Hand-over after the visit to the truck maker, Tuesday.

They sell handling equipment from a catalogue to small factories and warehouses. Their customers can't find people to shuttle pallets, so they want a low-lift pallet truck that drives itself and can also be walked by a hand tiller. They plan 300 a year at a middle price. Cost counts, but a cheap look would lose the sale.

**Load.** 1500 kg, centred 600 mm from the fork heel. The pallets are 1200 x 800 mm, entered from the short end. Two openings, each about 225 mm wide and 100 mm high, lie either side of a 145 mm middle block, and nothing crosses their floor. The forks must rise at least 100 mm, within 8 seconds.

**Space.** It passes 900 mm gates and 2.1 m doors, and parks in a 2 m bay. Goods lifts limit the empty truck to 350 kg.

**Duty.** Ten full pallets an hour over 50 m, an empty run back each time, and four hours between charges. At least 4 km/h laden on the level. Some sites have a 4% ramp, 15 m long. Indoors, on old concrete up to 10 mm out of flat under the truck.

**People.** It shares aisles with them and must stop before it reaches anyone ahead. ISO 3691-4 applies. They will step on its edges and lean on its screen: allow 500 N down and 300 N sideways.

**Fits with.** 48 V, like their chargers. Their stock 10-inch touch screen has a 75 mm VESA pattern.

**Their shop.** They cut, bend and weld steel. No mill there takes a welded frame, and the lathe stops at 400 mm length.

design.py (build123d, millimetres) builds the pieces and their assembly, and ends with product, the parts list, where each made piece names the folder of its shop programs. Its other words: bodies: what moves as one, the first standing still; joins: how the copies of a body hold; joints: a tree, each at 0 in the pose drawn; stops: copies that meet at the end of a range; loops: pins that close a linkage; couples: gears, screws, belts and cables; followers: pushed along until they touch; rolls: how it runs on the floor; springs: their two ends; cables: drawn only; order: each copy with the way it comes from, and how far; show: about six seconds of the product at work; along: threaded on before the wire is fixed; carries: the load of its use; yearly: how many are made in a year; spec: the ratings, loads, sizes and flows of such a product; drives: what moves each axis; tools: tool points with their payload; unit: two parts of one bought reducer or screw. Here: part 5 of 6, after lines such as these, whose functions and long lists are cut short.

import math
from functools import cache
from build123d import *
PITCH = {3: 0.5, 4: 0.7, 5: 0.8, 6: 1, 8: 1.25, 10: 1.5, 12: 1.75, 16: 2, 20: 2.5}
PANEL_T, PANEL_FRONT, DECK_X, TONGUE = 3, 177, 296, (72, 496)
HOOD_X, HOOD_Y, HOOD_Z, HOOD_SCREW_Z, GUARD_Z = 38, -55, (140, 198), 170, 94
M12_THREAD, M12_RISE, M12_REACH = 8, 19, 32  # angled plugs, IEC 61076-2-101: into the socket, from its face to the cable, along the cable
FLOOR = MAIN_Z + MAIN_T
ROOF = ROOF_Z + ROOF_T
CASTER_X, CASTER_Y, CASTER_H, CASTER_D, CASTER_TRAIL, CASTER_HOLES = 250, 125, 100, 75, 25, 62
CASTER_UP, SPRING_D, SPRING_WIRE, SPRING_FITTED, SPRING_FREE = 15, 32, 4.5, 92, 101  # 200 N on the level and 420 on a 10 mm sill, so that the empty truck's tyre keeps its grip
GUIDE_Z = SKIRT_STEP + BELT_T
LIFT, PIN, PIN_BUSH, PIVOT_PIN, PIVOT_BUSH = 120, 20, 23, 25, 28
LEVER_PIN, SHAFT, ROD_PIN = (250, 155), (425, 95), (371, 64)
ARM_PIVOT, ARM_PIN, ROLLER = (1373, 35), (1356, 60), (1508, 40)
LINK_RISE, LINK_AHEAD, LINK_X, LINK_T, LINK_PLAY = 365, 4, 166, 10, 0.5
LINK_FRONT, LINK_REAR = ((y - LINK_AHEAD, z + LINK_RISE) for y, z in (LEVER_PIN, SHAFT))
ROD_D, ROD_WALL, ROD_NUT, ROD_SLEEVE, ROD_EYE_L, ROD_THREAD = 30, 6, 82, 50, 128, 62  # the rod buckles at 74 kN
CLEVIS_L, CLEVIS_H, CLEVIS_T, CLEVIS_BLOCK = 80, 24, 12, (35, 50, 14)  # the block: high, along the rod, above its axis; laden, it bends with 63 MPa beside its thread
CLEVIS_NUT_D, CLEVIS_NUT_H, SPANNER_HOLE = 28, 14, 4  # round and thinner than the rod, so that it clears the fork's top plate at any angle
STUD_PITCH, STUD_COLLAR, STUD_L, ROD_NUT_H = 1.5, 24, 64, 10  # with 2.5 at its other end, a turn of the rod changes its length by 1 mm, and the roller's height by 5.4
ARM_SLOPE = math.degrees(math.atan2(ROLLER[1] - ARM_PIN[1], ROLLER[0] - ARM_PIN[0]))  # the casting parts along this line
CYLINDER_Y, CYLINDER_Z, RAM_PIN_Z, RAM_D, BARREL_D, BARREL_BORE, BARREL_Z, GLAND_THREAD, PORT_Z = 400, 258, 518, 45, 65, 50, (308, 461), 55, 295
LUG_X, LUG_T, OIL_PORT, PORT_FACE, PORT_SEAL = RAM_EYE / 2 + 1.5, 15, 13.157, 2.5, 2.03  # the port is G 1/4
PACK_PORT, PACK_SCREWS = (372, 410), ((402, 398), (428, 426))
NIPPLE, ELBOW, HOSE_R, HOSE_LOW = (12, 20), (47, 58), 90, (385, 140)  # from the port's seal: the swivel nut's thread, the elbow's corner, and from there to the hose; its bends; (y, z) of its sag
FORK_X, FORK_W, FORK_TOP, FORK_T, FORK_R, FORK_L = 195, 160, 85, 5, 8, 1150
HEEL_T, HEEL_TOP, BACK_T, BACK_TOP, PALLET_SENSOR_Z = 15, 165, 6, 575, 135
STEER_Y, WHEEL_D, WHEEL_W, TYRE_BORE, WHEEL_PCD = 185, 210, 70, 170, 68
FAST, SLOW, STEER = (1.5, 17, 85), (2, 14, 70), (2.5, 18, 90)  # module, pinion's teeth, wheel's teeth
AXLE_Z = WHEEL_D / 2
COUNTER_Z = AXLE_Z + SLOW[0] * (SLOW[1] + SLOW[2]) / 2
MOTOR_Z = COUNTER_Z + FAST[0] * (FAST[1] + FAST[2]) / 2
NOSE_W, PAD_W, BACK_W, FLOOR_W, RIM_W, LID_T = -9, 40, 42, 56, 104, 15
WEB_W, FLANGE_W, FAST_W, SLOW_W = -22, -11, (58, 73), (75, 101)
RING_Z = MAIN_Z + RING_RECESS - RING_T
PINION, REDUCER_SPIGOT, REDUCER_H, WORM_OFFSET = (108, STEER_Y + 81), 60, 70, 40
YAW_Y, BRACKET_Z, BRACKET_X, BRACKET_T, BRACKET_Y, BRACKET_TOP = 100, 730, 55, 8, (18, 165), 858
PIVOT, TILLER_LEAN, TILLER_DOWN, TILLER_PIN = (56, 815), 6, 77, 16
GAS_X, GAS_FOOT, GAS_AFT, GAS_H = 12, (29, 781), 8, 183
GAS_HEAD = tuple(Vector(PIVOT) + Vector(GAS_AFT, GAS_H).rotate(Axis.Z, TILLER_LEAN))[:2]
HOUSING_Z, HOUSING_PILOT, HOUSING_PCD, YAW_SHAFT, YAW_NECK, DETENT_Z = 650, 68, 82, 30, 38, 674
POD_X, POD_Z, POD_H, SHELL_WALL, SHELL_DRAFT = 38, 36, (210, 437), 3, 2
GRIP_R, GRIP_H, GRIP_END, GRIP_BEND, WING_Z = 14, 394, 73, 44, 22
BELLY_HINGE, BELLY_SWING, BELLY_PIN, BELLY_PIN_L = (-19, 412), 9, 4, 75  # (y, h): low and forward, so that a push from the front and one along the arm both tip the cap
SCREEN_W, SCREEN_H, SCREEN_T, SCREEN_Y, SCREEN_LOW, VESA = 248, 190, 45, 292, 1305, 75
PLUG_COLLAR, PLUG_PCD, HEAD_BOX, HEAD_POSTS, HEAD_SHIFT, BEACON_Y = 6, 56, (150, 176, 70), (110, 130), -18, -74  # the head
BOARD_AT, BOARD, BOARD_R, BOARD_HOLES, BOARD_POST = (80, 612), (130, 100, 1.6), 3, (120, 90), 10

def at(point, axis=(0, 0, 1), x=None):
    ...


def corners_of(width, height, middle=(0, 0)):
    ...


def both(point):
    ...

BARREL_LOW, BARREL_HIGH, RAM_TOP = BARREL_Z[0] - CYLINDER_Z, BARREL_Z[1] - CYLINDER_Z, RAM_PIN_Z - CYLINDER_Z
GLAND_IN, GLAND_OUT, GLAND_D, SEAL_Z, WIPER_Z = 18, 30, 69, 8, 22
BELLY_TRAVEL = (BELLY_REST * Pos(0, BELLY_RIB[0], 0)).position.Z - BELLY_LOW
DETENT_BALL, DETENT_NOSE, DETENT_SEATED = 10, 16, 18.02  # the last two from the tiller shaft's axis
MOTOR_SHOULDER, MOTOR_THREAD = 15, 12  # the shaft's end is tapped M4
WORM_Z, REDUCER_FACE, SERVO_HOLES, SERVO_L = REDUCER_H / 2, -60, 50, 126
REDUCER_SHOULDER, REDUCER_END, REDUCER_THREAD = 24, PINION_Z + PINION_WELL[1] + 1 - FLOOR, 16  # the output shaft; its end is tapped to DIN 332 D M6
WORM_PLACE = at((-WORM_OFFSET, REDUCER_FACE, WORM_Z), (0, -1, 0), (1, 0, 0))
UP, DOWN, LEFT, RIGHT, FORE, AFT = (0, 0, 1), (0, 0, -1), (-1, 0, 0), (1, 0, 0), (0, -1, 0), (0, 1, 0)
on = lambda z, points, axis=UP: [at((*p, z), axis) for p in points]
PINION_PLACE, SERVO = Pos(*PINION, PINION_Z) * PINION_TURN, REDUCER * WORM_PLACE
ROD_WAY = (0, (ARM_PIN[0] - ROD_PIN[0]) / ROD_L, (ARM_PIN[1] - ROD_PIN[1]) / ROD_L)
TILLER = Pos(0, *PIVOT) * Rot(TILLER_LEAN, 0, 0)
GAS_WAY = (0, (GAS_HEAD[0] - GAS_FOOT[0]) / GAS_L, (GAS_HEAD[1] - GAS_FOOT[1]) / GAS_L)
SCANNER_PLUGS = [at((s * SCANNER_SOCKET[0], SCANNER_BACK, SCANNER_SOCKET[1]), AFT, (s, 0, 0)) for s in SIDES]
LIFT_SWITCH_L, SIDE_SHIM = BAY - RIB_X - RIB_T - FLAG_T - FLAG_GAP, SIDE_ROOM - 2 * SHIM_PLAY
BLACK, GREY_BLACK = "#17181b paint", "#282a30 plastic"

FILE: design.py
S235, S355, ALLOY, CASE_STEEL, ALUMINIUM = "mild steel S235", "structural steel S355", "alloy steel 42CrMo4", "case-hardening steel 16MnCr5", "aluminium 6061-T6"


def made(material, finish, *names, **more):
    return {n: {"folder": n.lower().replace(" ", "_"), "material": material, "finish": finish, **more} for n in names}


def standard(name, *names, **more):
    return {n: {"bought": name, **more} for n in names}


def unit(name, material, finish, **grams):
    """Pieces of a bought unit, each with its grams or (grams, threads)."""
    return {n.replace("_", " "): {"bought": name, "material": material, "finish": finish, **({"grams": g[0], "threads": g[1]} if isinstance(g, tuple) else {"grams": g})} for n, g in grams.items()}


def male(d, z0, z1, pitch=None):
    return [{"male": True, "d": d, "pitch": pitch or PITCH[d], "from": [0, 0, z0], "to": [0, 0, z1]}]


def female(d, depth, *places, pitch=None):
    """Threads that go down the z axis of each place."""
    return [{"male": False, "d": d, "pitch": pitch or PITCH[d], "from": list(p.position), "to": list((p * Pos(0, 0, -depth)).position)} for p in places]


def each(name, *numbers):
    """Copies by their numbers; a single negative number counts them all."""
    return [f"{name}-{k}" for k in (range(1, 1 - numbers[0]) if numbers[0] < 0 else numbers)]


def one(*names):
    return [f"{n}-1" for n in names]


def join(how, firsts, seconds):
    """Joins each of the longer list to its share of the shorter one."""
    count = max(len(firsts), len(seconds))
    return [[firsts[k * len(firsts) // count], seconds[k * len(seconds) // count], how] for k in range(count)]


def put(names, way=None, travel=60, path=None):
    step = {"put": [names] if isinstance(names, str) else names}
    return step | ({"path": path} if path else {"from": list(way), "travel": travel} if way else {})


def group(name, *steps):
    return {"group": name, "steps": list(steps)}


def hinge(name, on, moves, point, axis=RIGHT, **more):
    return {"name": name, "type": "hinge", "on": on, "moves": moves, "at": list(point), "axis": list(axis), **more}


def slide(name, on, moves, point, axis, low, high, **more):
    return {"name": name, "type": "slide", "on": on, "moves": moves, "at": list(point), "axis": list(axis), "range": [low, high], **more}


def pinned(first, second, point):
    return {"between": [first, second], "at": list(point), "axis": list(RIGHT)}


HANDS = ((1, "right", 1), (2, "left", -1))  # copy number, name, sign of x
out = lambda s: (s, 0, 0)
in_tiller = lambda x, y, h: tuple((TILLER * Pos(x, y, h)).position)
TILLER_UP, TILLER_AFT = (tuple(Vector(v).rotate(Axis.X, TILLER_LEAN)) for v in (UP, AFT))
TILLER_FORE = tuple(-v for v in TILLER_AFT)
GEAR_RATIO = FAST[2] / FAST[1] * SLOW[2] / SLOW[1]
TRACTION_MOTOR = "brushless servo motor 48 V 750 W 3000 rpm, 2.4 N m (7.2 peak), with a keyed and tapped shaft end, shaft seal, 12 N m spring-applied brake 24 V, encoder, and three 1.5 m flying leads with keyed plugs"
STEERING_MOTOR, REDUCER_NAME = "servo motor 48 V 400 W 3000 rpm, 1.27 N m, 60 flange, absolute encoder", "worm gearbox reducer 40:1, centres 40, 18 mm output shaft with key, shoulder and tapped end"
SLEWING_RING, TYRE = "bolted crossed roller bearing 90 x 210 x 25, sealed, counterbored rings, static 76.8 kN", "drive wheel 210 x 70, polyurethane bonded to an iron centre, bore 40, five holes on 68, 1000 kg"
CASTER, ROLLER_NAME = "heavy swivel castor, top plate 80 x 80, 75 x 35 polyurethane, 250 kg", "polyurethane load roller 80 x 76 on a steel core with 47 mm seats, 750 kg"
PACK, TAPER = "hydraulic pump unit with motor 48 V 800 W, 1.9 l/min, 140 bar, with relay, relief valve, check valve and flow-regulated lowering valve, 0.7 l tank", "taper roller bearing 30206, 30 x 62 x 17.25"
PANEL_PC, GAS = "touch screen 10.1 inch, 24 V 12 W, VESA 75", "gas spring with eyes 8/18, stroke 70, length 225, 180 N, oil-damped over the last 20 mm out"
STOP_BUTTON, STATION = "emergency stop button, round body for a 22 mm hole, two NC contacts", "emergency stop button in a flanged box, two NC contacts"
ENCODER, THROTTLE, BELLY = "hollow-shaft absolute encoder, bore 30 with clamp ring, 24 V, CANopen", "Hall throttle sensor with spring-centred through shaft, 5 V, two opposed channels", "plunger switch with return spring, 4 mm travel, NO and positively opened NC contact, 24 V"
DETENT = "spring plunger with ball, M16 x 24, 50 to 110 N"

pieces = {
    **made(S355, BLACK, "Belt plate", "Cheek", "Shelf", "Main plate", "Bulkhead", "Cylinder lug", "Top plate", "Lever boss", "Link boss", "Eye bar", "Steering post", "Heel plate", "Back plate", "Fork", "Fork bar", "Toe", "Pivot boss", "Rib", "Heel cheek",
           "Rib boss", "Head plate", "Head lug", "Lever plate", "Lever hub", "Upper link", "Push rod", "Clevis cheek", "Cylinder base"),
    **made(S235, BLACK, "Upper skirt", "Lower skirt", "Conduit", "Cover tab", "Battery tray", "Scanner hood", "Scanner guard", "Right panel", "Left panel", "Battery door", "Strap plate", "Bumper", "Bumper tab", "Bumper pad",
           "Mast", "Mast flange", "Mast plug", "Screen holder", "Saddle", "Saddle cap", "Head tray", "Head hood", "Camera bracket", "Battery strap", "Caster carrier", "Cable chute", "Lift flag"),
    **made(S235, "#2b2e34 paint", "Deck", "Deck tongue", "Rear panel", "Bracket base", "Bracket cheek", "Bracket front", "Tiller boss", "Nut plate", "Tilt cam"),
    **made(S355, "#2b2e34 paint", "Yaw lug", "Stop bar", "Tiller arm", "Grip core"), **made(CASE_STEEL, "#2b2e34 paint", "Yaw shaft"),
    **made(S235, "#2f62a8 paint", "Shoulder"),
    **made("ABS", "#0d63c8 plastic", "Cover", "Cover tongue"),
    **made("acrylic", "#7dffa6 plastic", "Light lens"),
    **made("ductile iron", "dark grey paint", "Gear case", "Wheel arm"),
    **made(ALUMINIUM, "aluminium", "Gear lid", "Caster guide", "Yaw housing", "Electronics plate"),
    **made(ALLOY, "blackened steel", "Wheel shaft", "Ring gear", "Steering pinion", "Lever pin", "Link pin", "Cylinder pin", "Clevis pin", "Arm pin", "Roller axle", "Guide pin", "Tiller pin", "Cross shaft"),
    **made(ALLOY, "blackened steel", "Rod eye", threads=male(20, ROD_EYE_L - ROD_THREAD, ROD_EYE_L)),
    **made(CASE_STEEL, "steel", "Wheel gear", "Countershaft", "Counter gear", "Motor pinion"),
    **made("steel C45", "blackened steel", "Cone spacer", "Gear spacer"),
    **made("steel C45", "chrome", "Ram"),
    **made(S355, BLACK, "Cylinder tube", threads=female(GLAND_THREAD, GLAND_IN - 2.5, Pos(0, 0, BARREL_HIGH - 3.5), pitch=1.5)),
    **made(S355, BLACK, "Rod sleeve", threads=female(20, ROD_SLEEVE, Pos(0, 0, ROD_SLEEVE))),
    **made(S355, BLACK, "Rod stud", threads=male(20, STUD_COLLAR + 3, STUD_COLLAR + STUD_L, STUD_PITCH)),
    **made(S355, BLACK, "Clevis block", threads=female(20, CLEVIS_BLOCK[1], Pos(0, 0, CLEVIS_BLOCK[1]), pitch=STUD_PITCH)),
    **made("steel C45", "blackened steel", "Clevis nut", threads=female(20, CLEVIS_NUT_H, Pos(0, 0, CLEVIS_NUT_H), pitch=STUD_PITCH)),
    **made("phosphor bronze", "bronze", "Gland", threads=male(GLAND_THREAD, -6.5, -GLAND_IN, 1.5)),
    **made("spring steel", "blue paint", "Caster spring"),
    **made("PA6-GF30", GREY_BLACK, "Front shell", "Rear shell"),
    **made("ASA", "#e08a14 plastic", "Throttle wheel"),
    **made("ASA", "#9c2420 plastic", "Belly cap"),
    **made("FR4", "green", "IO board"),

    **standard("ISO4762 M3x6", "Board screw"), **standard("ISO4762 M3x16", "Tilt screw"), **standard("ISO4762 M4x8", "Unit screw", "Clip screw"), **standard("ISO4762 M4x14", "Station screw", "Motor pinion screw"),
    **standard("ISO4762 M4x10", "Camera screw", "Lidar screw"), **standard("ISO4762 M4x30", "Encoder screw"), **standard("ISO4762 M5x12", "Bay screw", "Motor clip screw"), **standard("ISO4762 M5x16", "Servo screw"),
    **standard("ISO4762 M10x12", "Yaw stop"), **standard("ISO4762 M6x14", "Plate screw", "Strap screw", "Camera bracket screw"),
    **standard("ISO4762 M6x18", "Motor screw", "Tray screw"), **standard("ISO4762 M6x40", "Saddle screw"), **standard("ISO4762 M6x80", "Reducer screw"), **standard("ISO4762 M8x16", "Guide pin screw"),
    **standard("ISO4762 M8x25", "Outer ring screw"), **standard("ISO4762 M8x30", "Inner ring screw"), **standard("ISO4762 M8x65", "Guide screw"), **standard("ISO4762 M8x110", "Pack screw"), **standard("ISO4762 M10x25", "Case screw"),
    **standard("ISO7380 M4x10", "Front screw", "Screen screw", finish="zinc steel"), **standard("ISO7380 M4x16", "Cheek screw", finish="zinc steel"), **standard("ISO7380 M5x10", "Static strap screw", finish="zinc steel"),
    **standard("ISO4762 M5x8", "Cable guide screw", finish="blackened steel"), **standard("ISO4762 M6x8", "Bleed screw"),
    **standard("ISO7380 M5x12", "Plug screw", "Head screw"), **standard("ISO7380 M6x10", "Cover screw", finish="zinc steel"), **standard("ISO7380 M6x20", "Arm screw"), **standard("ISO7380 M6x25", "Lid screw"),
    **standard("ISO7380 M8x12", "Scanner screw"), **standard("ISO7380 M8x16", "Caster screw"), **standard("ISO7380 M6x70", "Gas bolt", finish="blackened steel"), **standard("ISO7380 M10x20", "Mast screw"),
    **standard("ISO7380 M5x16", "Panel screw", "Deck screw", finish="blackened steel"),
    **standard("ISO7380 M6x10", "Tab screw", finish="blackened steel"), **standard("ISO7380 M8x16", "Bumper screw", finish="blackened steel"),
    **standard("ISO10642 M6x20", "Housing screw", "Back screw"), **standard("ISO4017 M10x25", "Wheel bolt", "End bolt"), **standard("ISO7380 M6x16", "Pinion screw"), **standard("ISO4026 M4x6", "Gas pin screw", finish="blackened steel"),
    **standard("TAPPING 4.2x38", "Wing screw"), **standard("TAPPING 4.2x50", "Pod screw"), **standard("TAPPING 2.9x16", "Grip screw", "Sensor screw"), **standard("TAPPING 4.2x16", "Head clip screw"),
    **standard("ISO7040 M6", "Gas nut"), **standard("ISO10511 M4", "Station nut"), **standard("ISO4035 M20", "Rod nut"), **standard("ORING 54.5x2.5", "Gland O-ring"),
    **standard("ISO4762 M6x25", "Flag screw"), **standard("ISO4762 M10x30", "Shelf screw"), **standard("ISO4762 M12x35", "Post screw"),
    **unit("thick washer DIN 7349 4.3 x 12 x 1.6", "steel", "zinc steel", Clip_washer=1.2, Head_clip_washer=1.2), **standard("ISO7089 M5", "Motor clip washer"), **standard("DIN6799 6", "Throttle clip"),
    **standard("ISO2338 6x24", "Lid dowel"), **standard("ISO2338 8x24", "Case dowel", "Shelf dowel"), **standard("ISO2338 8x110", "Gas pin"),
    **standard("BEARING 6202", "Counter bearing inner", "Counter bearing outer"), **standard("BEARING 6204", "Roller bearing inner", "Roller bearing outer"),
    **unit("ball bearing 6006-2RS, 30 x 55 x 13", "bearing steel", "steel", Yaw_bearing_inner=40, Yaw_bearing_outer=76),
    **unit(TAPER, "bearing steel", "ground steel", Taper_cup=76, Taper_cone=154),
    **unit(SLEWING_RING, "bearing steel", "ground steel", Slewing_ring_outer=3100, Slewing_ring_inner=1800),
    **unit("rotary shaft seal 40 x 62 x 7, type A, nbr", "rubber NBR", "black rubber", Shaft_seal=22),
    **unit("hydraulic rod seal 45 x 55 x 7, polyurethane u-cup, 400 bar", "polyurethane rubber", "blue rubber", Ram_seal=6),
    **unit("wiper seal 45 x 53 x 4, nbr", "rubber NBR", "black rubber", Ram_wiper=3),
    **unit("wrapped composite bush 20 x 23 x 10", "steel with bronze and PTFE lining", "bronze", Link_bush=7.5),
    **unit("wrapped composite bush 20 x 23 x 15", "steel with bronze and PTFE lining", "bronze", Arm_bush=11, Lug_bush=11),
    **unit("wrapped composite bush 20 x 23 x 20", "steel with bronze and PTFE lining", "bronze", Lever_bush=15),
    **unit("wrapped composite bush 25 x 28 x 15", "steel with bronze and PTFE lining", "bronze", Pivot_bush=14),
    **unit("wrapped composite bush 30 x 34 x 15", "steel with bronze and PTFE lining", "bronze", Shaft_bush=23),
    **unit("wrapped composite bush 16 x 18 x 15", "steel with bronze and PTFE lining", "bronze", Guide_bush=6),
    **unit("wrapped composite bush 16 x 18 x 20", "steel with bronze and PTFE lining", "bronze", Tiller_bush=8),
    **{n: p | {"flexible": True} for n, p in (unit("shaft circlip DIN 471 20 x 1.2", "spring steel", "blackened steel", Lever_clip=1.3, Link_clip=1.3, Clevis_clip=1.3, Cylinder_clip=1.3)
                                              | unit("shaft circlip DIN 471 30 x 1.5", "spring steel", "blackened steel", Yaw_clip=3.3)).items()},
    **unit("slotted spring pin ISO 8752 8 x 40", "spring steel", "blackened steel", Hub_pin=10),
    **unit("slotted spring pin ISO 8752 5 x 32", "spring steel", "blackened steel", Arm_pin_lock=3),
    **unit("slotted spring pin ISO 8752 5 x 36", "spring steel", "blackened steel", Axle_lock=3.5),
    **unit("slotted spring pin ISO 8752 4 x 75", "spring steel", "blackened steel", Belly_pin=4.6),
    **unit("parallel key DIN6885 A 8 x 7 x 22", "steel C45", "steel", Wheel_key=9), **unit("parallel key DIN6885 A 6 x 6 x 14", "steel C45", "steel", Counter_key=3.6),

    **unit("thick washer 11 x 38 x 5", "steel", "zinc steel", End_washer=41), **unit("large washer ISO 7093 M8", "steel", "zinc steel", Guide_washer=6),
    **unit("large washer 13.5 x 50 x 3", "steel", "zinc steel", Eye_washer=43),
    **unit("large washer ISO 7094 6.6 x 22 x 2", "steel", "zinc steel", Flag_washer=5.4), **unit("thick washer 6.4 x 25 x 3", "steel", "zinc steel", Pinion_washer=11),
    **unit("thick washer 4.3 x 18 x 3", "steel", "zinc steel", Motor_pinion_washer=5.6),
    # Shim packs are made up to suit the weldments, as much as 2 mm thinner or thicker
    **unit("shim pack DIN 988 30 x 42 x 2.8", "steel", "steel", Hub_shim=15), **unit("shim pack 20 x 36 x 2.8", "steel", "steel", Lever_shim=15), **unit("shim pack 10 x 22 x 2", "steel", "steel", Shelf_shim=4.7),
    # Shims are chosen to suit the casting, as much as 1 mm thinner or thicker
    **unit("support washer DIN 988 20 x 28 x 3", "steel", "steel", Roller_shim=7), **unit("shim DIN 988 20 x 28 x 1.2", "steel", "steel", Clevis_shim=2.8), **unit("shim 25 x 32 x 1.2", "steel", "steel", Pivot_shim=2.9),
    **{n: p for name, length in (("Short_foot", 30), ("Long_foot", 54), ("Short_head", 10), ("Long_head", 34))
       for n, p in unit(f"spacer sleeve 8.2 x 11 x {length}", "steel", "blackened steel", **{f"{name}_spacer": length / 3}).items()},
    **unit("hexagon standoff M5 x 15, male and female", "steel", "zinc steel", Deck_post=(6, male(5, 0, -8) + female(5, 11, Pos(0, 0, 15)))),
    **unit("rubber buffer 15 x 16 with M4 stud", "rubber on steel", "black rubber", Cover_buffer=(6, male(4, 0, -13))),
    **unit("hexagon standoff M5 x 70, female", "steel", "zinc steel", Head_post=(27, female(5, 11, Pos(0, 0, HEAD_BOX[2]), at((0, 0, 0), DOWN)))),
    **unit("hexagon standoff M3 x 10, male and female", "brass", "brass", Board_post=(2, male(3, 0, -4) + female(3, 7, Pos(0, 0, BOARD_POST)))),
    **unit("high-strength lifting eye bolt M12, 400 kg at right angles", "alloy steel", "chrome", Lifting_eye=(170, male(12, 0, -22))),
    **unit("rivet nut M5 with a small head, for sheet to 3 mm", "steel", "zinc steel", Rivet_nut=(1.6, female(5, 5.5, Pos(0, 0, -4.3)))),
    **unit(DETENT, "steel", "blackened steel", Detent=(29, male(16, 0, -24))), **unit(DETENT, "hardened steel", "steel", Detent_ball=4),
    **unit("oil plug DIN 908 M10 x 1 with captive seal", "steel", "zinc steel", Oil_plug=(8, male(10, 0, -10, 1))), **unit("breather plug M10 x 1 with captive seal", "brass", "brass", Breather=(14, male(10, 0, -10, 1))),
    **unit("sealing ring DIN 7603 A 6 x 10 x 1.5", "copper", "copper", Bleed_seal=0.6),
    **unit("bonded sealing washer G 1/4, steel with a nitrile lip, 400 bar", "steel", "zinc steel", Port_seal=2),
    **unit("cable P-clip 10, for M4", "PA6", "black plastic", Cable_clip=0.9), **unit("cable P-clip 17, for M5", "PA6", "black plastic", Motor_clip=1.6), **unit("cable P-clip 6, for M4", "PA6", "black plastic", Head_clip=0.7),
    **unit("cable P-clip 12, for M4", "PA6", "black plastic", Mast_clip=1), **unit("cable P-clip 5, for M4", "PA6", "black plastic", Scanner_clip=0.6),
    **unit("angled plug M12 x 1, moulded on its lead", "PA6", "black plastic", Scanner_plug=(12, male(12, 0, -M12_THREAD, 1))),
    **unit("split cable entry plug for a 60 mm bore, cables 11, 6 and 4", "rubber EPDM", "black rubber", Cable_grip=70), **unit("split cable guide block, bore 7, M5 foot", "PA6", "black plastic", Cable_guide=(2.2, female(5, 6, at((0, 0, 0), DOWN)))),
    **unit("soft grommet, hole 20, bore 15, wall 5", "rubber EPDM", "black rubber", Skirt_grommet=2, Plate_grommet=2), **unit("self-adhesive foam pad 100 x 40 x 8", "foam", "black rubber", Door_pad=5),
    **unit("self-adhesive foam pad 100 x 40 x 5", "foam", "black rubber", Strap_pad=3), **unit("spacer sleeve 6.1 x 8 x 61", "steel", "blackened steel", Gas_sleeve=10),
    **unit("soft grommet for tube walls, hole 20, bore 15, wall 3", "rubber EPDM", "black rubber", Mast_grommet=2), **unit("flanged spacer sleeve 6.2 x 8 x 3.1, flange 12", "steel", "zinc steel", Cover_sleeve=1),
    **unit("ribbed tube plug 22 x 2.5", "LDPE", "black plastic", Bumper_plug=3),
    **unit("safety contact edge, 32 mm profile for a 22 mm tube, 8.2 kilohm end resistor, 24 V", "rubber EPDM", "black rubber", Bumper_edge=420),
    **unit("hydraulic adapter G 1/4 to M14 x 1.5, 24 degree cone", "steel", "zinc steel", Hose_fitting=(45, male(OIL_PORT, 0, -12, 1.337) + male(14, *NIPPLE, 1.5))),
    **unit("hydraulic hose end DN6, 90 degree elbow with swivel nut M14 x 1.5, crimped", "steel", "zinc steel", Hose_end=(70, female(14, NIPPLE[1] - NIPPLE[0], at((0, 0, NIPPLE[0]), DOWN), pitch=1.5))),
    **unit("antistatic strap 25 x 2 x 140", "conductive rubber", "light grey rubber", Static_strap=10),
    **unit(TYRE, "polyurethane", "#a8683a plastic", Tyre=990), **unit(TYRE, "cast iron", "black paint", Wheel_centre=3950),
    **unit(ROLLER_NAME, "polyurethane", "#8a6a4e plastic", Roller_tread=200), **unit(ROLLER_NAME, "steel", "steel", Roller_core=780),
    **unit(CASTER, "steel", "zinc steel", Caster_plate=330, Caster_fork=400), **unit(CASTER, "polyurethane on iron", "#a8683a plastic", Caster_wheel=560),
    **unit(TRACTION_MOTOR, "aluminium", "black paint", Traction_motor=2900, Traction_encoder=120), **unit(TRACTION_MOTOR, "steel", "zinc steel", Traction_rotor=(1150, female(4, MOTOR_THREAD, Pos(0, 0, FAST_W[1]))), Traction_brake=1400),
    **unit(STEERING_MOTOR, "aluminium", "black paint", Steering_motor=950), **unit(STEERING_MOTOR, "steel", "steel", Steering_rotor=450),
    **unit(REDUCER_NAME, "aluminium", "#5d7fa6 paint", Reducer=(1500, female(5, 10, *(WORM_PLACE * Pos(p) for p in corners_of(SERVO_HOLES, SERVO_HOLES))))),
    **unit(REDUCER_NAME, "steel", "steel", Reducer_shaft=(620, female(6, REDUCER_THREAD, at((0, 0, REDUCER_END), DOWN))), Reducer_worm=250),
    **unit(PACK, "aluminium", "aluminium", Power_pack=(6650, female(OIL_PORT, 13, at((0, *PACK_PORT), LEFT), pitch=1.337))),
    **unit(GAS, "steel", "black paint", Gas_spring=95), **unit(GAS, "steel", "chrome", Gas_spring_rod=55),
    **unit("lithium iron phosphate battery 48 V 23 Ah, 80 A (120 A for 30 s), with protection board, thermistor, 125 A terminal fuse, CAN bus with 120 ohm termination and a switched, fused 30 A charge input", "steel", "dark grey paint", Battery=14000),
    **unit("battery connector 2 pole 120 A with a 30 A charge pole and 4 signal pins, blind mating, floating 3 mm", "PBT", "grey plastic", Battery_plug=90),
    **unit("servo drive 48 V 40 A (80 peak), CANopen, 24 V logic input, safe torque off, safe stop 1 with a monitored ramp, two safe speed limits and safe direction", "aluminium", "aluminium", Traction_drive=750),
    **unit("servo drive 48 V 12 A (30 peak), CANopen, 24 V logic input, safe torque off", "aluminium", "aluminium", Steering_drive=420),
    **unit("navigation computer with inertial sensor and Wi-Fi, 24 V 25 W", "aluminium", "dark grey paint", Computer=950),
    **unit("fuse box with an 80 A main fuse, 40, 30, 15 and 10 A branch fuses and a negative bar, 58 V", "PBT", "black plastic", Main_fuse=160), **unit("contactor 48 V 100 A with mirror contact, coil 24 V", "PBT", "black plastic", Contactor=450),
    **unit("precharge relay 48 V 10 A, coil 24 V, with a 22 ohm 50 W resistor, 3 A fuse and ready contact", "aluminium", "aluminium", Precharge_relay=140), **unit("electronic horn 24 V 7 W, 100 dB", "ABS", "black plastic", Horn=90),
    **unit("dc converter 48 V to 24 V 10 A, with fused outputs", "aluminium", "aluminium", Converter=480), **unit("voice alarm speaker 24 V 3 W", "ABS", "black plastic", Speaker=180),
    **unit("configurable safety relay, two channels, 24 V, with monitored reset, contactor feedback, contact edge input, instant and delayed 2 A safety contacts and CAN bus", "PA6", "yellow plastic", Safety_relay=340), **unit("Ethernet switch, 5 ports with power over Ethernet, 24 V 3 W", "steel", "blue paint", Network_switch=260),
    **unit("safety laser scanner type 3, 24 V 4 W, protective field 3 m, two monitored outputs, field select inputs", "aluminium", "#1d1e22 paint", Scanner=(260, female(8, 12, at((0, HOOD_Y + PANEL_T, HOOD_SCREW_Z), FORE)) + female(12, M12_THREAD + 1, *SCANNER_PLUGS, pitch=1))),
    **unit("depth camera 24 V 4 W, Ethernet", "aluminium", "black paint", Camera=(140, female(4, 8, *on(0, both((19, 0)), DOWN)))),
    **unit("navigation lidar 360 degrees, 24 V 6 W, 30 m", "aluminium", "black paint", Lidar=(380, female(4, 8, *on(0, corners_of(44, 44), DOWN)))),
    **unit(PANEL_PC, "aluminium", "aluminium", Screen=(1300, female(4, 8, *on(0, corners_of(VESA, VESA), DOWN)))),
    **unit(PANEL_PC, "glass", "black plastic", Screen_bezel=60), **unit(PANEL_PC, "glass", "#a3a59b plastic", Screen_glass=160),
    **unit("light strip, green LEDs, 24 V 2 W, self-adhesive", "silicone", "#7dffa6 plastic", Light_strip=18),
    # The heads of the stop buttons, the key, the reset, lift and horn buttons move inside their units; they are drawn at rest
    **unit(STOP_BUTTON, "PA6", "yellow plastic", Stop_button=(45, male(22, 0, -14, 1.5))), **unit(STOP_BUTTON, "PA6", "red plastic", Stop_button_head=18),
    **unit(STATION, "PC", "yellow plastic", Stop_station=130), **unit(STATION, "PA6", "red plastic", Stop_station_head=18),
    **unit("key switch off, manual, automatic, round body for a 22 mm hole, 48 V 10 A and two mode contacts", "zinc", "chrome", Key_switch=(70, male(22, 0, -14, 1.5))),
    **unit("panel push button, round body for a 22 mm hole, momentary, 24 V", "PA6", "blue plastic", Reset_button=(40, male(22, 0, -14, 1.5))),
    **unit("charging socket 22 mm, 2 pole 30 A, with pilot contact and cap", "PA6", "black plastic", Charging_socket=(40, male(22, 0, -14, 1.5))),
    **unit("signal beacon 50 mm, amber LEDs, 24 V 2 W", "PC", "#f08a1c plastic", Beacon=(70, male(22, 0, -14, 1.5))),
    **unit("Wi-Fi puck antenna, M12 stud", "ABS", "black plastic", Antenna=(30, male(12, 0, -14, 1))),
    **unit("panel push button 16 mm, momentary, 24 V", "PA6", "light grey plastic", **{n: (8, male(16, 0, -14, 1)) for n in ("Lift_button", "Horn_button")}),
    **unit("panel nut M22 x 1.5", "brass", "nickel", **{n: (9, female(22, 6, Pos(0, 0, 6), pitch=1.5)) for n in ("Panel_nut", "Beacon_nut")}),
    **unit("panel nut M16 x 1", "brass", "nickel", Button_nut=(3, female(16, 3, Pos(0, 0, 3), pitch=1))), **unit("panel nut M12 x 1", "brass", "nickel", Antenna_nut=(4, female(12, 4, Pos(0, 0, 4), pitch=1))),
    **unit("inductive proximity sensor M12 x 70, 4 mm on all metals, 24 V", "brass", "nickel", Steering_switch=(35, male(12, 0, -40, 1))),
    **unit("inductive proximity sensor M12 x 60, 4 mm, 24 V", "brass", "nickel", Lift_switch=(30, male(12, 0, -LIFT_SWITCH_L, 1))),
    **unit("photoelectric sensor M18 x 43, diffuse, 24 V", "brass", "nickel", Tip_sensor=(45, male(18, 0, -FORK_T, 1))),
    **unit("photoelectric sensor M18 x 31, diffuse, 24 V", "brass", "nickel", Pallet_sensor=(35, male(18, 0, 1 - HEEL_T, 1))),
    **unit("inductive block sensor 16 x 40, 4 mm, 24 V", "PBT", "black plastic", Tilt_switch=15),
    **unit(ENCODER, "aluminium", "aluminium", Yaw_encoder=150, Yaw_encoder_hub=40),
    **unit(THROTTLE, "PBT", "black plastic", Throttle_sensor=40), **unit(THROTTLE, "steel", "steel", Throttle_shaft=65),
    **unit(BELLY, "PBT", "black plastic", Belly_switch=12, Belly_plunger=4),
}

bodies = {
    "frame": one("Belt plate"),
    "turntable": one("Ring gear", "Cable grip", "Gear case", "Gear lid", "Breather", "Shaft seal", "Slewing ring inner", "Traction motor", "Traction brake", "Traction encoder") + each("Taper cup", -2) + each("Counter bearing outer", -2)
    + each("Oil plug", -2) + each("Motor screw", -4) + each("Lid dowel", -2) + each("Lid screw", -8) + each("Case dowel", -2) + each("Case screw", -4) + each("Inner ring screw", -12),
    "wheel": one("Wheel shaft", "Wheel centre", "Tyre", "Cone spacer", "Gear spacer", "Wheel gear", "Wheel key", "End washer", "End bolt") + each("Taper cone", -2) + each("Wheel bolt", -5),
    "countershaft": one("Countershaft", "Counter gear", "Counter key") + each("Counter bearing inner", -2),
    "traction rotor": one("Traction rotor", "Motor pinion", "Motor pinion washer", "Motor pinion screw"),
    "steering pinion": one("Reducer shaft", "Steering pinion", "Pinion washer", "Pinion screw"),
    "steering rotor": one("Steering rotor", "Reducer worm"),
    "barrel": one("Cylinder base", "Cylinder tube", "Gland", "Gland O-ring", "Ram seal", "Ram wiper", "Cylinder pin", "Cylinder clip", "Hose fitting", "Hose end", "Port seal", "Bleed seal", "Bleed screw"),
    "ram": ["Ram-1", "Cylinder pin-2", "Cylinder clip-2"],
    "forks": one("Heel plate", "Back plate", "Head plate", "Pallet sensor", "Cable clip", "Clip washer", "Clip screw") + [c for n in ("Fork", "Toe", "Conduit", "Rib", "Rib boss", "Lift flag", "Heel cheek", "Head lug", "Arm pin", "Arm pin lock", "Tip sensor") for c in each(n, -2)]
    + each("Fork bar", -4) + each("Back screw", -6) + each("Pivot boss", -4) + each("Shaft bush", -4) + each("Flag washer", -4) + each("Flag screw", -4) + [c for n in ("Link pin", "Link clip", "Lug bush") for c in each(n, 3, 4)],
    "levers": one("Cross shaft") + each("Lever plate", -4) + each("Lever hub", -2) + each("Hub pin", -4) + each("Lever pin", -4) + each("Lever clip", -4) + each("Hub shim", -4) + each("Lever shim", -4),
    "bracket": one("Yaw shaft", "Yaw lug", "Yaw clip", "Yaw encoder hub", "Bracket base", "Stop bar", "Bracket front", "Tilt switch", "Tiller pin", "Gas pin", "Short foot spacer", "Long foot spacer")
    + each("Yaw bearing inner", -2) + each("Bracket cheek", -2) + each("Cheek screw", -2) + each("Front screw", -4) + each("Tilt screw", -2) + each("Gas pin screw", -2),
    "detent ball": one("Detent ball"),
    "tiller": one("Tiller arm", "Tiller boss", "Tilt cam", "Nut plate", "Gas sleeve", "Gas bolt", "Gas nut", "Short head spacer", "Long head spacer", "Front shell", "Rear shell", "Throttle sensor", "Belly switch", "Belly pin")
    + one("Cable guide", "Cable guide screw", "Head clip", "Head clip washer", "Head clip screw", "Horn button") + each("Button nut", -3)
    + each("Arm screw", -4) + [c for n in ("Tiller bush", "Grip core", "Grip screw", "Wing screw", "Pod screw", "Sensor screw", "Lift button") for c in each(n, -2)],
    "gas tube": one("Gas spring"), "gas rod": one("Gas spring rod"),
    "throttle": one("Throttle shaft") + each("Throttle wheel", -2) + each("Throttle clip", -2), "belly button": one("Belly cap"), "belly plunger": one("Belly plunger"),
}
two = lambda name, k: each(name, 2 * k - 1, 2 * k)
four = lambda name, k: each(name, *range(4 * k - 3, 4 * k + 1))
for k, hand, s in HANDS:
    bodies |= {
        f"{hand} link": each("Upper link", k) + each("Link bush", k, k + 2),
        f"{hand} rod": [f"{n}-{k}" for n in ("Push rod", "Rod eye", "Rod nut", "Rod sleeve", "Rod stud", "Clevis nut", "Clevis block", "Clevis pin")] + two("Clevis cheek", k) + two("Clevis clip", k) + each("Lever bush", k + 2),
        f"{hand} arm": [f"{n}-{k}" for n in ("Wheel arm", "Roller axle", "Axle lock")] + [c for n in ("Arm bush", "Pivot bush", "Clevis shim", "Pivot shim", "Roller bearing inner", "Roller shim") for c in two(n, k)],
        f"{hand} roller": [f"Roller core-{k}", f"Roller tread-{k}"] + two("Roller bearing outer", k),
        f"{hand} carrier": [f"Caster carrier-{k}", f"Caster plate-{k}"] + four("Caster screw", k) + two("Guide pin", k) + two("Guide washer", k) + two("Guide pin screw", k),
        f"{hand} caster fork": each("Caster fork", k), f"{hand} caster wheel": each("Caster wheel", k),
    }

joints = [
    hinge("steering", "frame", "turntable", (0, STEER_Y, RING_Z), UP, range=[-90, 90]),
    hinge("traction", "turntable", "wheel", (0, STEER_Y, AXLE_Z)),
    hinge("countershaft", "turntable", "countershaft", (FLOOR_W, STEER_Y, COUNTER_Z)),
    hinge("traction rotor", "turntable", "traction rotor", (0, STEER_Y, MOTOR_Z)),
    hinge("steering pinion", "frame", "steering pinion", (*PINION, FLOOR), UP),
    hinge("steering rotor", "frame", "steering rotor", SERVO.position, AFT),
    hinge("cylinder foot", "frame", "barrel", (0, CYLINDER_Y, CYLINDER_Z)),
    slide("lift", "barrel", "ram", (0, CYLINDER_Y, BARREL_Z[1]), UP, 0, LIFT),
    hinge("cylinder head", "ram", "forks", (0, CYLINDER_Y, RAM_PIN_Z)),
    hinge("lift lever", "forks", "levers", (0, *SHAFT)),
    hinge("tiller yaw", "frame", "bracket", (0, YAW_Y, ROOF), UP, range=[-90, 90], holds_by=["Detent ball-1", "Yaw shaft-1"]),
    slide("detent", "frame", "detent ball", (0, YAW_Y - DETENT_SEATED, DETENT_Z), FORE, -0.5, 3),
    hinge("tiller pitch", "bracket", "tiller", (0, *PIVOT), range=[0, TILLER_DOWN], holds_by="hand"),  # let go, it rises: the gas spring gives 4.6 to 9.5 N m against 0.7 to 6.8 of weight, and damps the last 28 degrees
    hinge("gas spring foot", "bracket", "gas rod", (GAS_X, *GAS_FOOT)),
    slide("gas spring", "gas rod", "gas tube", (GAS_X, *GAS_FOOT), GAS_WAY, -60, 0),
    hinge("throttle", "tiller", "throttle", in_tiller(0, 0, GRIP_H), range=[-30, 30], holds_by=["Throttle sensor-1", "Throttle shaft-1"]),
    hinge("belly button", "tiller", "belly button", in_tiller(0, *BELLY_HINGE), range=[-BELLY_SWING, 0], holds_by=["Belly plunger-1", "Belly cap-1"]),
    slide("belly switch", "tiller", "belly plunger", in_tiller(0, 0, POD_H[1]), TILLER_UP, -BELLY_TRAVEL, 0),
]
loops = [pinned("levers", "frame", (FORK_X, *LEVER_PIN)), pinned("gas tube", "tiller", (GAS_X, *GAS_HEAD))]
for k, hand, s in HANDS:
    joints += [
        hinge(f"{hand} link", "frame", f"{hand} link", (s * (LINK_X + LINK_T / 2), *LINK_FRONT)),
        hinge(f"{hand} rod", "levers", f"{hand} rod", (s * FORK_X, *ROD_PIN)),
        hinge(f"{hand} wheel arm", "forks", f"{hand} arm", (s * FORK_X, *ARM_PIVOT)),
        hinge(f"{hand} roller", f"{hand} arm", f"{hand} roller", (s * FORK_X, *ROLLER)),
        slide(f"{hand} suspension", "frame", f"{hand} carrier", (s * CASTER_X, CASTER_Y, GUIDE_Z), UP, 0, CASTER_UP),
        hinge(f"{hand} swivel", f"{hand} carrier", f"{hand} caster fork", (s * CASTER_X, CASTER_Y, CASTER_H), UP),
        hinge(f"{hand} caster", f"{hand} caster fork", f"{hand} caster wheel", (s * CASTER_X, CASTER_Y + CASTER_TRAIL, CASTER_D / 2)),
    ]
    loops += [pinned(f"{hand} link", "forks", (s * (LINK_X + LINK_T / 2), *LINK_REAR)), pinned(f"{hand} rod", f"{hand} arm", (s * FORK_X, *ARM_PIN))]

# Welds are MAG, made before the powder coat or paint: fillet welds, and butt welds on the cylinder and, dressed flush, at both ends of the push rods.
# Bushes, spring pins, dowels and the shaft seal have the oversize that they are sold with, and keys are a light drive fit; all are drawn as fitted, size on size
# Screws in the drive unit, casters, tiller and bumper, and the detent, are set with medium thread locker; the gear case's lid and motor pad have liquid gasket, and it holds 0.4 l of gear oil; neither is drawn
joins = [
    *join("weld", one("Upper skirt", "Lower skirt") + each("Cheek", -2), one("Belt plate")),
    *(j for n in ("Lever boss", "Link boss", "Eye bar") for j in join("weld", each(n, -2), each("Cheek", -2))),
    *(j for n in ("Shelf", "Bulkhead", "Top plate") for j in join("weld", one(n), each("Cheek", -2))),
    ["Cable chute-1", "Top plate-1", "weld"], *join("weld", one("Shelf", "Top plate") + each("Cylinder lug", -2), one("Bulkhead")),
    *join("weld", each("Cover tab", -6) + one("Scanner hood", "Battery tray"), one("Upper skirt")), ["Battery tray-1", "Cheek-2", "weld"], *join("weld", one("Scanner guard") + each("Bumper pad", -2), one("Lower skirt")),
    *join("weld", [c for n in ("Fork", "Rib", "Heel cheek") for c in each(n, -2)] + each("Fork bar", -4), one("Heel plate")), *join("weld", each("Fork bar", -4), each("Fork", -2)),
    *join("weld", each("Rib", -2) + each("Head lug", -2), one("Head plate")), *join("weld", each("Rib boss", -2), each("Rib", -2)),
    *(j for n in ("Toe", "Conduit") for j in join("weld", each(n, -2), each("Fork", -2))), *join("weld", each("Pivot boss", -4), each("Fork", -2)), *join("weld", each("Lever plate", -4), each("Lever hub", -2)),
    *(j for n in ("Rod sleeve", "Rod stud") for j in join("weld", each(n, -2), each("Push rod", -2))), *join("weld", each("Clevis cheek", -4), each("Clevis block", -2)),
    ["Cylinder tube-1", "Cylinder base-1", "weld"], *join("weld", one("Tiller boss", "Nut plate", "Tilt cam") + each("Grip core", -2), one("Tiller arm")), ["Yaw lug-1", "Yaw shaft-1", "weld"], ["Deck tongue-1", "Rear panel-1", "weld"],
    *join("weld", each("Bracket cheek", -2) + one("Yaw shaft"), one("Bracket base")), *join("weld", one("Stop bar"), each("Bracket cheek", -2)),
    *join("weld", one("Mast flange", "Mast plug"), one("Mast")), *join("weld", each("Saddle", -2), one("Screen holder")), *join("weld", each("Bumper tab", -2), one("Bumper")),
    *join("clamp", each("Saddle", -2) + each("Saddle cap", -2), one("Mast")), ["Yaw encoder hub-1", "Yaw shaft-1", "clamp"],
    *join("press", each("Taper cup", -2) + one("Shaft seal") + each("Lid dowel", -2) + each("Case dowel", -2), one("Gear case")),
    *join("press", each("Taper cone", -2) + one("Wheel gear", "Wheel key"), one("Wheel shaft")), *join("press", each("Counter bearing inner", -2) + one("Counter gear", "Counter key"), one("Countershaft")),
    ["Cable grip-1", "Ring gear-1", "press"], *join("press", each("Shelf dowel", -2), one("Shelf")),
    *join("press", each("Guide pin", -4), each("Caster carrier", -2)), *join("press", each("Guide bush", 1, 2, 5, 6, 3, 4, 7, 8), each("Caster guide", -2)),
    *join("press", each("Shaft bush", -4), each("Rib", -2) + each("Heel cheek", -2)), *join("press", each("Lever bush", -4), each("Lever boss", -2) + each("Rod eye", -2)),
    *join("press", each("Link bush", 1, 3, 2, 4), each("Upper link", -2)), *(j for n in ("Arm bush", "Pivot bush") for j in join("press", each(n, -4), each("Wheel arm", -2))),
    *join("press", each("Lug bush", -4), each("Cylinder lug", -2) + each("Head lug", -2)), *join("press", each("Roller bearing outer", -4), each("Roller core", -2)),
    *join("press", each("Hub pin", -4), each("Lever hub", -2)), *join("press", each("Arm pin lock", -2), each("Pivot boss", 1, 4)), *join("press", each("Axle lock", -2), each("Wheel arm", -2)),
    *join("press", each("Link pin", -4), each("Link boss", -2) + each("Rib boss", -2)), *join("press", each("Yaw bearing inner", -2), one("Yaw shaft")),
    *join("press", each("Yaw bearing outer", -2), one("Yaw housing")), *join("press", each("Tiller bush", -2), one("Tiller boss")),
    ["Tiller pin-1", "Bracket cheek-1", "press"], *join("crimp", each("Rivet nut", -8), each("Shoulder", 1, 2, 1, 2) + 4 * one("Rear panel")),
    *join("snap", each("Throttle clip", -2), one("Throttle shaft")), ["Belly pin-1", "Front shell-1", "press"], *join("press", each("Bumper plug", -2), one("Bumper")), ["Bumper edge-1", "Bumper-1", "glue"],
    *join("snap", each("Lever clip", -4) + each("Link clip", -4) + each("Cylinder clip", -2) + one("Yaw clip"), each("Lever pin", -4) + each("Link pin", -4) + each("Cylinder pin", -2) + one("Yaw shaft")),
    *join("snap", each("Clevis clip", -4), each("Clevis pin", -2)), *join("snap", each("Mast grommet", -2), one("Mast")), ["Ram seal-1", "Gland-1", "snap"],
    ["Skirt grommet-1", "Lower skirt-1", "snap"], ["Plate grommet-1", "Electronics plate-1", "snap"], ["Strap pad-1", "Battery strap-1", "glue"], ["Door pad-1", "Battery door-1", "glue"],
    *join("glue", each("Light strip", -2), one("Upper skirt")), *join("glue", each("Light lens", -2), each("Light strip", -2)), *join("glue", each("Cover tongue", -2), one("Cover")),
]

clipped = lambda k, way, clip=None: [put(copy, way, 30) for copy in (clip or f"Cable clip-{k}", f"Clip washer-{k}", f"Clip screw-{k}")]
order = [
    put("Belt plate-1"), put("Upper skirt-1", FORE, 500), put("Lower skirt-1", DOWN), put("Scanner guard-1", FORE), put("Scanner hood-1", FORE), put(each("Cover tab", -6), UP),
    *(put(f"Bumper pad-{k}", out(s)) for k, hand, s in HANDS),
    # The cylinder lugs are reamed on the bulkhead before the cheeks close it in
    group("box", put("Bulkhead-1"), put(each("Cylinder lug", -2), AFT), put("Shelf-1", FORE),
          *(step for k, hand, s in HANDS for step in (put(f"Cheek-{k}", out(s)), put([f"Lever boss-{k}", f"Link boss-{k}"], out(s)))), group("roof", put("Top plate-1"), put("Cable chute-1", DOWN)), put("@roof", UP)),
    put("@box", UP, 200), *(put(f"Eye bar-{k}", out(s)) for k, hand, s in HANDS), put("Battery tray-1", path=[[0, 0, 40], [-200, 0, 0]]),
    *(put([f"Lever bush-{k}", f"Lug bush-{k}"], out(s), 40) for k, hand, s in HANDS),
    # The finished main plate is shimmed level under the welded shelf, so that its screws don't warp the ring's seat
    group("main plate", put("Main plate-1"), put(each("Steering post", -2), DOWN), put(each("Post screw", -2) + each("Shelf shim", -6), UP)),
    put(each("Shelf dowel", -2), DOWN), put("@main plate", path=[[0, 0, -16], [0, -360, 0]]), put(each("Shelf screw", -6), DOWN),

    group("gearbox", put("Gear case-1"), put(["Taper cup-1", "Taper cone-1"], LEFT), put("Shaft seal-1", LEFT), put("Cone spacer-1", RIGHT, 100), put(["Taper cup-2", "Taper cone-2"], RIGHT, 90), put("Wheel shaft-1", LEFT, 130),
          group("countershaft", put("Countershaft-1"), put("Counter key-1", DOWN, 30), put("Counter gear-1", LEFT, 40),
                put(["Counter bearing outer-1", "Counter bearing inner-1"], LEFT), put(["Counter bearing outer-2", "Counter bearing inner-2"], RIGHT)),
          put("Gear spacer-1", RIGHT, 70), put("Wheel key-1", path=[[0, -0.5, 12], [50, 0, 0]]),
          # The wheel gear lies between the counter gear and the outer bearing, so it is pressed on in mesh while the countershaft slides into its seat
          group("gears", put("@countershaft"), put("Wheel gear-1", DOWN, 30)), put("@gears", RIGHT, 80), put("End washer-1", RIGHT), put("End bolt-1", RIGHT),
          group("motor", put(one("Traction motor", "Traction rotor", "Traction brake", "Traction encoder")), *(put(f"Motor pinion{n}-1", RIGHT) for n in ("", " washer", " screw"))),
          put("@motor", LEFT), put(each("Motor screw", -4), LEFT, 170),
          put(each("Lid dowel", -2), RIGHT), put("Gear lid-1", RIGHT), put(each("Lid screw", -8) + each("Oil plug", -2) + one("Breather"), RIGHT),
          put(one("Wheel centre", "Tyre"), LEFT, 170), put(each("Wheel bolt", -5), LEFT),
          put(each("Case dowel", -2), UP), put("Ring gear-1", UP), put(each("Case screw", -4) + one("Cable grip"), UP)),
    put(one("Slewing ring outer", "Slewing ring inner"), DOWN, 360), put(each("Outer ring screw", -12), DOWN, 360), put("@gearbox", DOWN, 360), put(each("Inner ring screw", -12), path=[[0, 0, 55], [0, -300, 0]]),
    *(step for k, hand, s in HANDS for step in (
        group(f"{hand} guide", put(f"Caster guide-{k}"), put(two("Guide bush", k), DOWN, 30), put(two("Guide bush", k + 2), UP, 30)), put(f"@{hand} guide", path=[[0, 0, 140], [s * 160, 0, 0]]),
        put(two("Guide screw", k), path=[[0, 0, 150], [s * 160, 0, 0]]),
        put(f"Caster spring-{k}", DOWN, 160),
        group(f"{hand} caster", put(f"Caster carrier-{k}"), put(two("Guide pin", k), UP), put([f"Caster {n}-{k}" for n in ("plate", "fork", "wheel")], DOWN), put(four("Caster screw", k), DOWN, 20)),
        put(f"@{hand} caster", DOWN, 180), *(put(two(n, k), path=[[0, 0, 100], [s * 160, 0, 0]]) for n in ("Guide washer", "Guide pin screw")))),

    # The head's lugs are reamed before it meets the ribs, and the cross shaft's four seats are bored in one line when the last weld of the frame is made
    group("fork frame", put("Heel plate-1"), put(each("Rib", -2) + each("Heel cheek", -2), FORE), group("head", put("Head plate-1"), put(each("Head lug", -2), DOWN)), put("@head", UP),
          *(put(f"Rib boss-{k}", out(-s)) for k, hand, s in HANDS),
          *(step for k, hand, s in HANDS for step in (group(f"{hand} fork", put(f"Fork-{k}"), put(f"Conduit-{k}", DOWN), put([f"Toe-{k}", *two("Pivot boss", k), *two("Fork bar", k)], DOWN)), put(f"@{hand} fork", AFT))),
          *(put([f"Shaft bush-{k}", f"Shaft bush-{k + 2}", f"Lug bush-{k + 2}"], out(s), 30) for k, hand, s in HANDS),
          *(step for k, hand, s in HANDS for step in (
              group(f"{hand} lever", put(f"Lever hub-{k}"), put(f"Lever plate-{2 * k - 1}", RIGHT), put(f"Lever plate-{2 * k}", LEFT)), put(f"@{hand} lever", FORE, 90))),
          put(each("Hub shim", -4), DOWN, 90), put("Cross shaft-1", RIGHT, 500), put(each("Hub pin", -4), DOWN),
          put(each("Lift flag", -2), LEFT), put(each("Flag washer", -4), RIGHT), put(each("Flag screw", -4), RIGHT),
          put(each("Tip sensor", -2), path=[[0, -12, 0], [0, 0, -60]]), put("Pallet sensor-1", FORE, 30),
          *(step for k, hand, s in HANDS for step in (
              group(f"{hand} rod", put(f"Push rod-{k}"), put(f"Rod sleeve-{k}", FORE), put(f"Rod stud-{k}", ROD_WAY), put(f"Clevis nut-{k}", ROD_WAY),
                    group(f"{hand} clevis", put(f"Clevis block-{k}"), put(f"Clevis cheek-{2 * k - 1}", RIGHT), put(f"Clevis cheek-{2 * k}", LEFT)), put(f"@{hand} clevis", ROD_WAY),
                    group(f"{hand} eye", put(f"Rod eye-{k}"), put(f"Lever bush-{k + 2}", out(s), 30), put(f"Rod nut-{k}", ROD_WAY)), put(f"@{hand} eye", [-v for v in ROD_WAY]),
                    group(f"{hand} arm", put(f"Wheel arm-{k}"), *(put(each("Arm bush", 2 * k - j) + each("Pivot bush", 2 * k - j), way, 30) for j, way in ((1, RIGHT), (0, LEFT))),
                          group(f"{hand} roller", put([f"Roller core-{k}", f"Roller tread-{k}"]), *(put([f"Roller bearing {r}-{2 * k - j}" for r in ("inner", "outer")], way, 30) for j, way in ((1, RIGHT), (0, LEFT)))),
                          put(f"@{hand} roller", AFT, 80), put(two("Roller shim", k), AFT), put(f"Roller axle-{k}", RIGHT, 130), put(f"Axle lock-{k}", Vector(UP).rotate(Axis.X, ARM_SLOPE))),
                    put(f"@{hand} arm", AFT), put(f"Clevis pin-{k}", RIGHT, 140),
                    *(put(f"{n}-{2 * k - j}", way, 20) for j, way in ((1, RIGHT), (0, LEFT)) for n in ("Clevis shim", "Clevis clip"))),
              put(f"@{hand} rod", path=[[0, -14, -8], [0, 0, -100]]), put(two("Pivot shim", k), DOWN), put(f"Arm pin-{k}", out(s), 170), put(f"Arm pin lock-{k}", DOWN), put(f"Lever pin-{k + 2}", out(s), 70), put(f"Lever clip-{k + 2}", out(-s), 20))),
          *(step for k, hand, s in HANDS for step in (
              group(f"{hand} link", put(f"Upper link-{k}"), put(each("Link bush", k, k + 2), out(s), 30)), put(f"@{hand} link", out(s)), put(f"Link pin-{k + 2}", out(-s)), put(f"Link clip-{k + 2}", out(s), 20)))),
    group("cylinder", put("Cylinder base-1"), put("Cylinder tube-1", UP), put("Ram-1", UP, 170),
          group("gland", put("Gland-1"), put("Ram seal-1", UP), put("Ram wiper-1", UP), put("Gland O-ring-1", DOWN)), put("@gland", UP, 120),
          put("Port seal-1", LEFT), put("Hose fitting-1", LEFT), put("Bleed seal-1", AFT), put("Bleed screw-1", AFT)),
    put("@cylinder", AFT, 120), put("Cylinder pin-1", RIGHT, 85), put("Cylinder clip-1", LEFT, 20),
    put("@fork frame", AFT, 260), put(each("Lever shim", -4), DOWN),
    *(step for k, hand, s in HANDS for step in (
        put(f"Lever pin-{k}", path=[[s * 60, 0, 0], [0, 0, -200]]), put(f"Link pin-{k}", out(s), 200),
        put(f"Lever clip-{k}", path=[[-s * 8, 0, 0], [0, 0, -200]]), put(f"Link clip-{k}", path=[[-s * 8, 0, 0], [0, -300, 0]]))),
    put("Cylinder pin-2", RIGHT, 85), put("Cylinder clip-2", LEFT, 20),
    group("pack", put("Power pack-1"), put("Port seal-2", LEFT), put("Hose fitting-2", LEFT)), put("@pack", RIGHT, 180), put(each("Pack screw", -2), RIGHT, 130), put(each("Lift switch", -2), LEFT, 40),
    put("Hose end-1", path=[[-12, 0, 0], [0, 160, 0]]), put("Hose end-2", path=[[-45, 0, 0], [0, 160, 0]]),
    group("back plate", put("Back plate-1"), *clipped(1, FORE)), put("@back plate", AFT), put(each("Back screw", -6), AFT),

    put(each("Steering switch", 2, 3), path=[[0, 0, 65], [0, -330, 0]]),
    group("electronics", put("Electronics plate-1"), put("Plate grommet-1", FORE, 20), *clipped(2, AFT), put(one("Traction drive", "Computer") + each("Board post", -4), FORE), put(four("Unit screw", 1) + four("Unit screw", 3), FORE),
          put("IO board-1", FORE), put(each("Board screw", -4), FORE)),
    put("@electronics", FORE, 360), put(each("Plate screw", -4), FORE, 30), *(put(f"Motor clip{n}-1", UP, 30) for n in ("", " washer", " screw")),
    group("steering gear", put(one("Reducer", "Reducer shaft", "Reducer worm")), put("Steering pinion-1", DOWN), put("Pinion washer-1", DOWN), put("Pinion screw-1", DOWN),
          put(one("Steering motor", "Steering rotor"), FORE), put(each("Servo screw", -4), FORE, 140)),
    put("@steering gear", path=[[0, -0.01, 64], [0, -330, 0]]), put(each("Reducer screw", -4), path=[[0, 0, 85], [0, -330, 0]]),
    put("Steering switch-1", path=[[0, 0, 65], [0, -200, 0]]), put("Steering drive-1", FORE, 360), put(four("Unit screw", 2), FORE, 360),
    put(one("Main fuse", "Precharge relay", "Contactor", "Converter"), RIGHT, 160), put(one("Speaker", "Horn", "Safety relay", "Network switch", "Battery plug"), LEFT, 160),
    put(each("Bay screw", -8), RIGHT, 30), put(each("Bay screw", *range(9, 17)) + each("Plug screw", -2), LEFT, 30),
    group("strap", put("Battery strap-1"), put("Strap pad-1", DOWN)), put("@strap", LEFT, 160), put(each("Strap screw", -2), LEFT, 30), put("Battery-1", LEFT, 160),
    put("Skirt grommet-1", LEFT, 20), put("Scanner-1", UP, 100), put("Scanner screw-1", FORE, 30), put(each("Scanner plug", -2), path=[[0, 18, 0], [0, 0, 120], [0, -80, 0]]),
    *(step for k, hand, s in HANDS for step in clipped(k + 4, UP, f"Scanner clip-{k}")),
    *(put(f"Light strip-{k}", (-s, 1, 0), 10) for k, hand, s in HANDS), *(put(f"Light lens-{k}", (s, -1, 0), 40) for k, hand, s in HANDS),

    group("yaw housing", put("Yaw housing-1"), put(["Yaw bearing outer-1", "Yaw bearing inner-1"], UP), put(["Yaw bearing outer-2", "Yaw bearing inner-2"], DOWN)),
    put("@yaw housing", path=[[0, 0, -20], [0, -120, 0]]), put(each("Housing screw", -4) + each("Yaw stop", -2), UP),

    group("tiller", put("Bracket base-1"), put("Yaw shaft-1", DOWN), put("Bracket cheek-1", RIGHT), put("Bracket cheek-2", LEFT), put("Cheek screw-1", RIGHT), put("Cheek screw-2", LEFT), put("Stop bar-1", UP),
          put("Yaw lug-1", DOWN, 100), put("Tilt switch-1", FORE, 90), put(each("Tilt screw", -2), RIGHT, 25),
          group("tiller arm", put("Tiller arm-1"), put("Tiller boss-1", RIGHT, 100), put("Tilt cam-1", LEFT), put("Nut plate-1", TILLER_UP, 100), put("Grip core-1", RIGHT), put("Grip core-2", LEFT),
                put("Tiller bush-1", RIGHT), put("Tiller bush-2", LEFT), put("Cable guide-1", path=[[30.5, 0, 0], [40 * v for v in TILLER_FORE]]), put("Cable guide screw-1", LEFT),
                put(one("Gas spring", "Gas spring rod"), path=[[0, -8, -110], [0, -80, 0]]), put(one("Short head spacer", "Long head spacer"), TILLER_UP, 140), put("Gas sleeve-1", RIGHT, 80), put("Gas bolt-1", RIGHT, 80), put("Gas nut-1", LEFT)),
          put("@tiller arm", FORE, 100), put("Tiller pin-1", RIGHT, 130), put(one("Short foot spacer", "Long foot spacer"), FORE), put("Gas pin-1", RIGHT, 130), put(each("Gas pin screw", -2), FORE),
          put("Bracket front-1", FORE), put(each("Front screw", -4), FORE),
          group("tiller head", put("Rear shell-1"), put(each("Lift button", -2) + one("Horn button"), TILLER_AFT), put(each("Button nut", -3), TILLER_FORE),
                group("throttle", put(one("Throttle sensor", "Throttle shaft")), put("Throttle wheel-1", RIGHT), put("Throttle wheel-2", LEFT), put(each("Throttle clip", -2), [-v for v in TILLER_UP], 20)), put("@throttle", TILLER_FORE),
                put(each("Sensor screw", -2), TILLER_FORE), put(one("Belly switch", "Belly plunger"), TILLER_FORE), *(put(f"Head clip{n}-1", TILLER_FORE, 30) for n in ("", " washer", " screw"))),
          put("@tiller head", TILLER_AFT, 90), put(each("Arm screw", -4), TILLER_AFT),
          group("belly button", put("Front shell-1"), put("Belly cap-1", Vector(TILLER_UP).rotate(Axis.X, BELLY_SWING)), put("Belly pin-1", RIGHT, 90)),
          put("@belly button", TILLER_FORE, 100), put(each("Wing screw", -2) + each("Pod screw", -2), TILLER_FORE, 70), put(each("Grip screw", -2), TILLER_AFT)),
    put("@tiller", UP, 110), put("Yaw clip-1", DOWN, 35), put(one("Yaw encoder", "Yaw encoder hub"), DOWN, 35), put(each("Encoder screw", -2), DOWN, 35), put(one("Detent", "Detent ball"), FORE),
    group("camera", put("Camera bracket-1"), put("Camera-1", FORE), put(each("Camera screw", -2), AFT), *clipped(3, AFT)), put("@camera", FORE), put(each("Camera bracket screw", -2), FORE),

    group("mast", put("Mast-1"), put("Mast flange-1", DOWN), put("Mast plug-1", UP)), put("@mast", UP), put(each("Mast screw", -4), UP), *clipped(4, UP, "Mast clip-1"),
    put(each("Deck post", -4) + each("Cover buffer", -2), UP),
    group("rear panel", put("Rear panel-1"), put("Deck tongue-1", UP), *(put(each("Rivet nut", k + 4, k + 6), out(s), 20) for k, hand, s in HANDS)), put("@rear panel", path=[[0, 0, 580], [0, 100, 0]]),
    *(step for k, hand, s in HANDS for step in (group(f"{hand} shoulder", put(f"Shoulder-{k}"), put(each("Rivet nut", k, k + 2), out(s), 20)), put(f"@{hand} shoulder", UP, 100))),
    put("Deck-1", UP, 1100), put(each("Deck screw", -4), UP),
    put(each("Mast grommet", -2), FORE, 20),
    group("screen", put("Screen holder-1"), put(each("Saddle", -2), AFT), put(one("Screen", "Screen bezel", "Screen glass"), FORE), put(each("Screen screw", -4), AFT),
          put(one("Stop station", "Stop station head"), FORE), put(each("Station screw", -2), FORE), put(each("Station nut", -2), AFT)),
    put("@screen", FORE, 80), put(each("Saddle cap", -2), AFT), put(each("Saddle screw", -4), AFT),
    group("head tray", put("Head tray-1"), put("Beacon-1", DOWN), put("Beacon nut-1", UP), put(each("Head post", -4), UP, 90), put(each("Head screw", -4), DOWN)), put("@head tray", UP), put(each("Tray screw", -4), UP, 90),
    group("head hood", put("Head hood-1"), put(one("Lidar", "Antenna"), UP), put(each("Lidar screw", -4) + one("Antenna nut"), DOWN)), put("@head hood", UP, 100), put(each("Head screw", 5, 6, 7, 8), UP),
    group("left panel", put("Left panel-1"), put(one("Stop button", "Stop button head"), LEFT), put(one("Key switch", "Reset button", "Charging socket"), LEFT), put(each("Panel nut", -4), RIGHT)),
    put("@left panel", LEFT), group("door", put("Battery door-1"), put("Door pad-1", RIGHT)), put("@door", LEFT), put("Right panel-1", RIGHT),
    *(step for k, hand, s in HANDS for step in (put(each("Tab screw", k, k + 2) + each("Panel screw", k, k + 2, k + 4, k + 6) + each("Eye washer", k), out(s)), put(f"Lifting eye-{k}", out(s)))),
    group("cover", put("Cover-1"), put(each("Cover tongue", -2), DOWN)), put("@cover", path=[[0, -16, 0], [0, 0, 0.5], [0, -220, 0]]), put(each("Cover sleeve", -2), FORE), put(each("Cover screw", -2), FORE),
    put(each("Static strap", -2), FORE), put("Strap plate-1", path=[[0, -4.5, 0], [0, 0, -4], [0, -80, 0]]), put(each("Static strap screw", -4), FORE),
    group("bumper", put("Bumper-1"), put(each("Bumper tab", -2), UP), put(each("Bumper plug", -2), AFT), put("Bumper edge-1", FORE, 330)), put("@bumper", FORE, 280),
    *(put(each("Bumper screw", k, k + 2), out(s)) for k, hand, s in HANDS),
]

X, Y, Z = (lambda v, k=k: tuple(v if j == k else None for j in range(3)) for k in range(3))  # a run along one axis
into = lambda point, axes: [(X, Y, Z)[k](point[k]) for k in map("xyz".index, axes)]
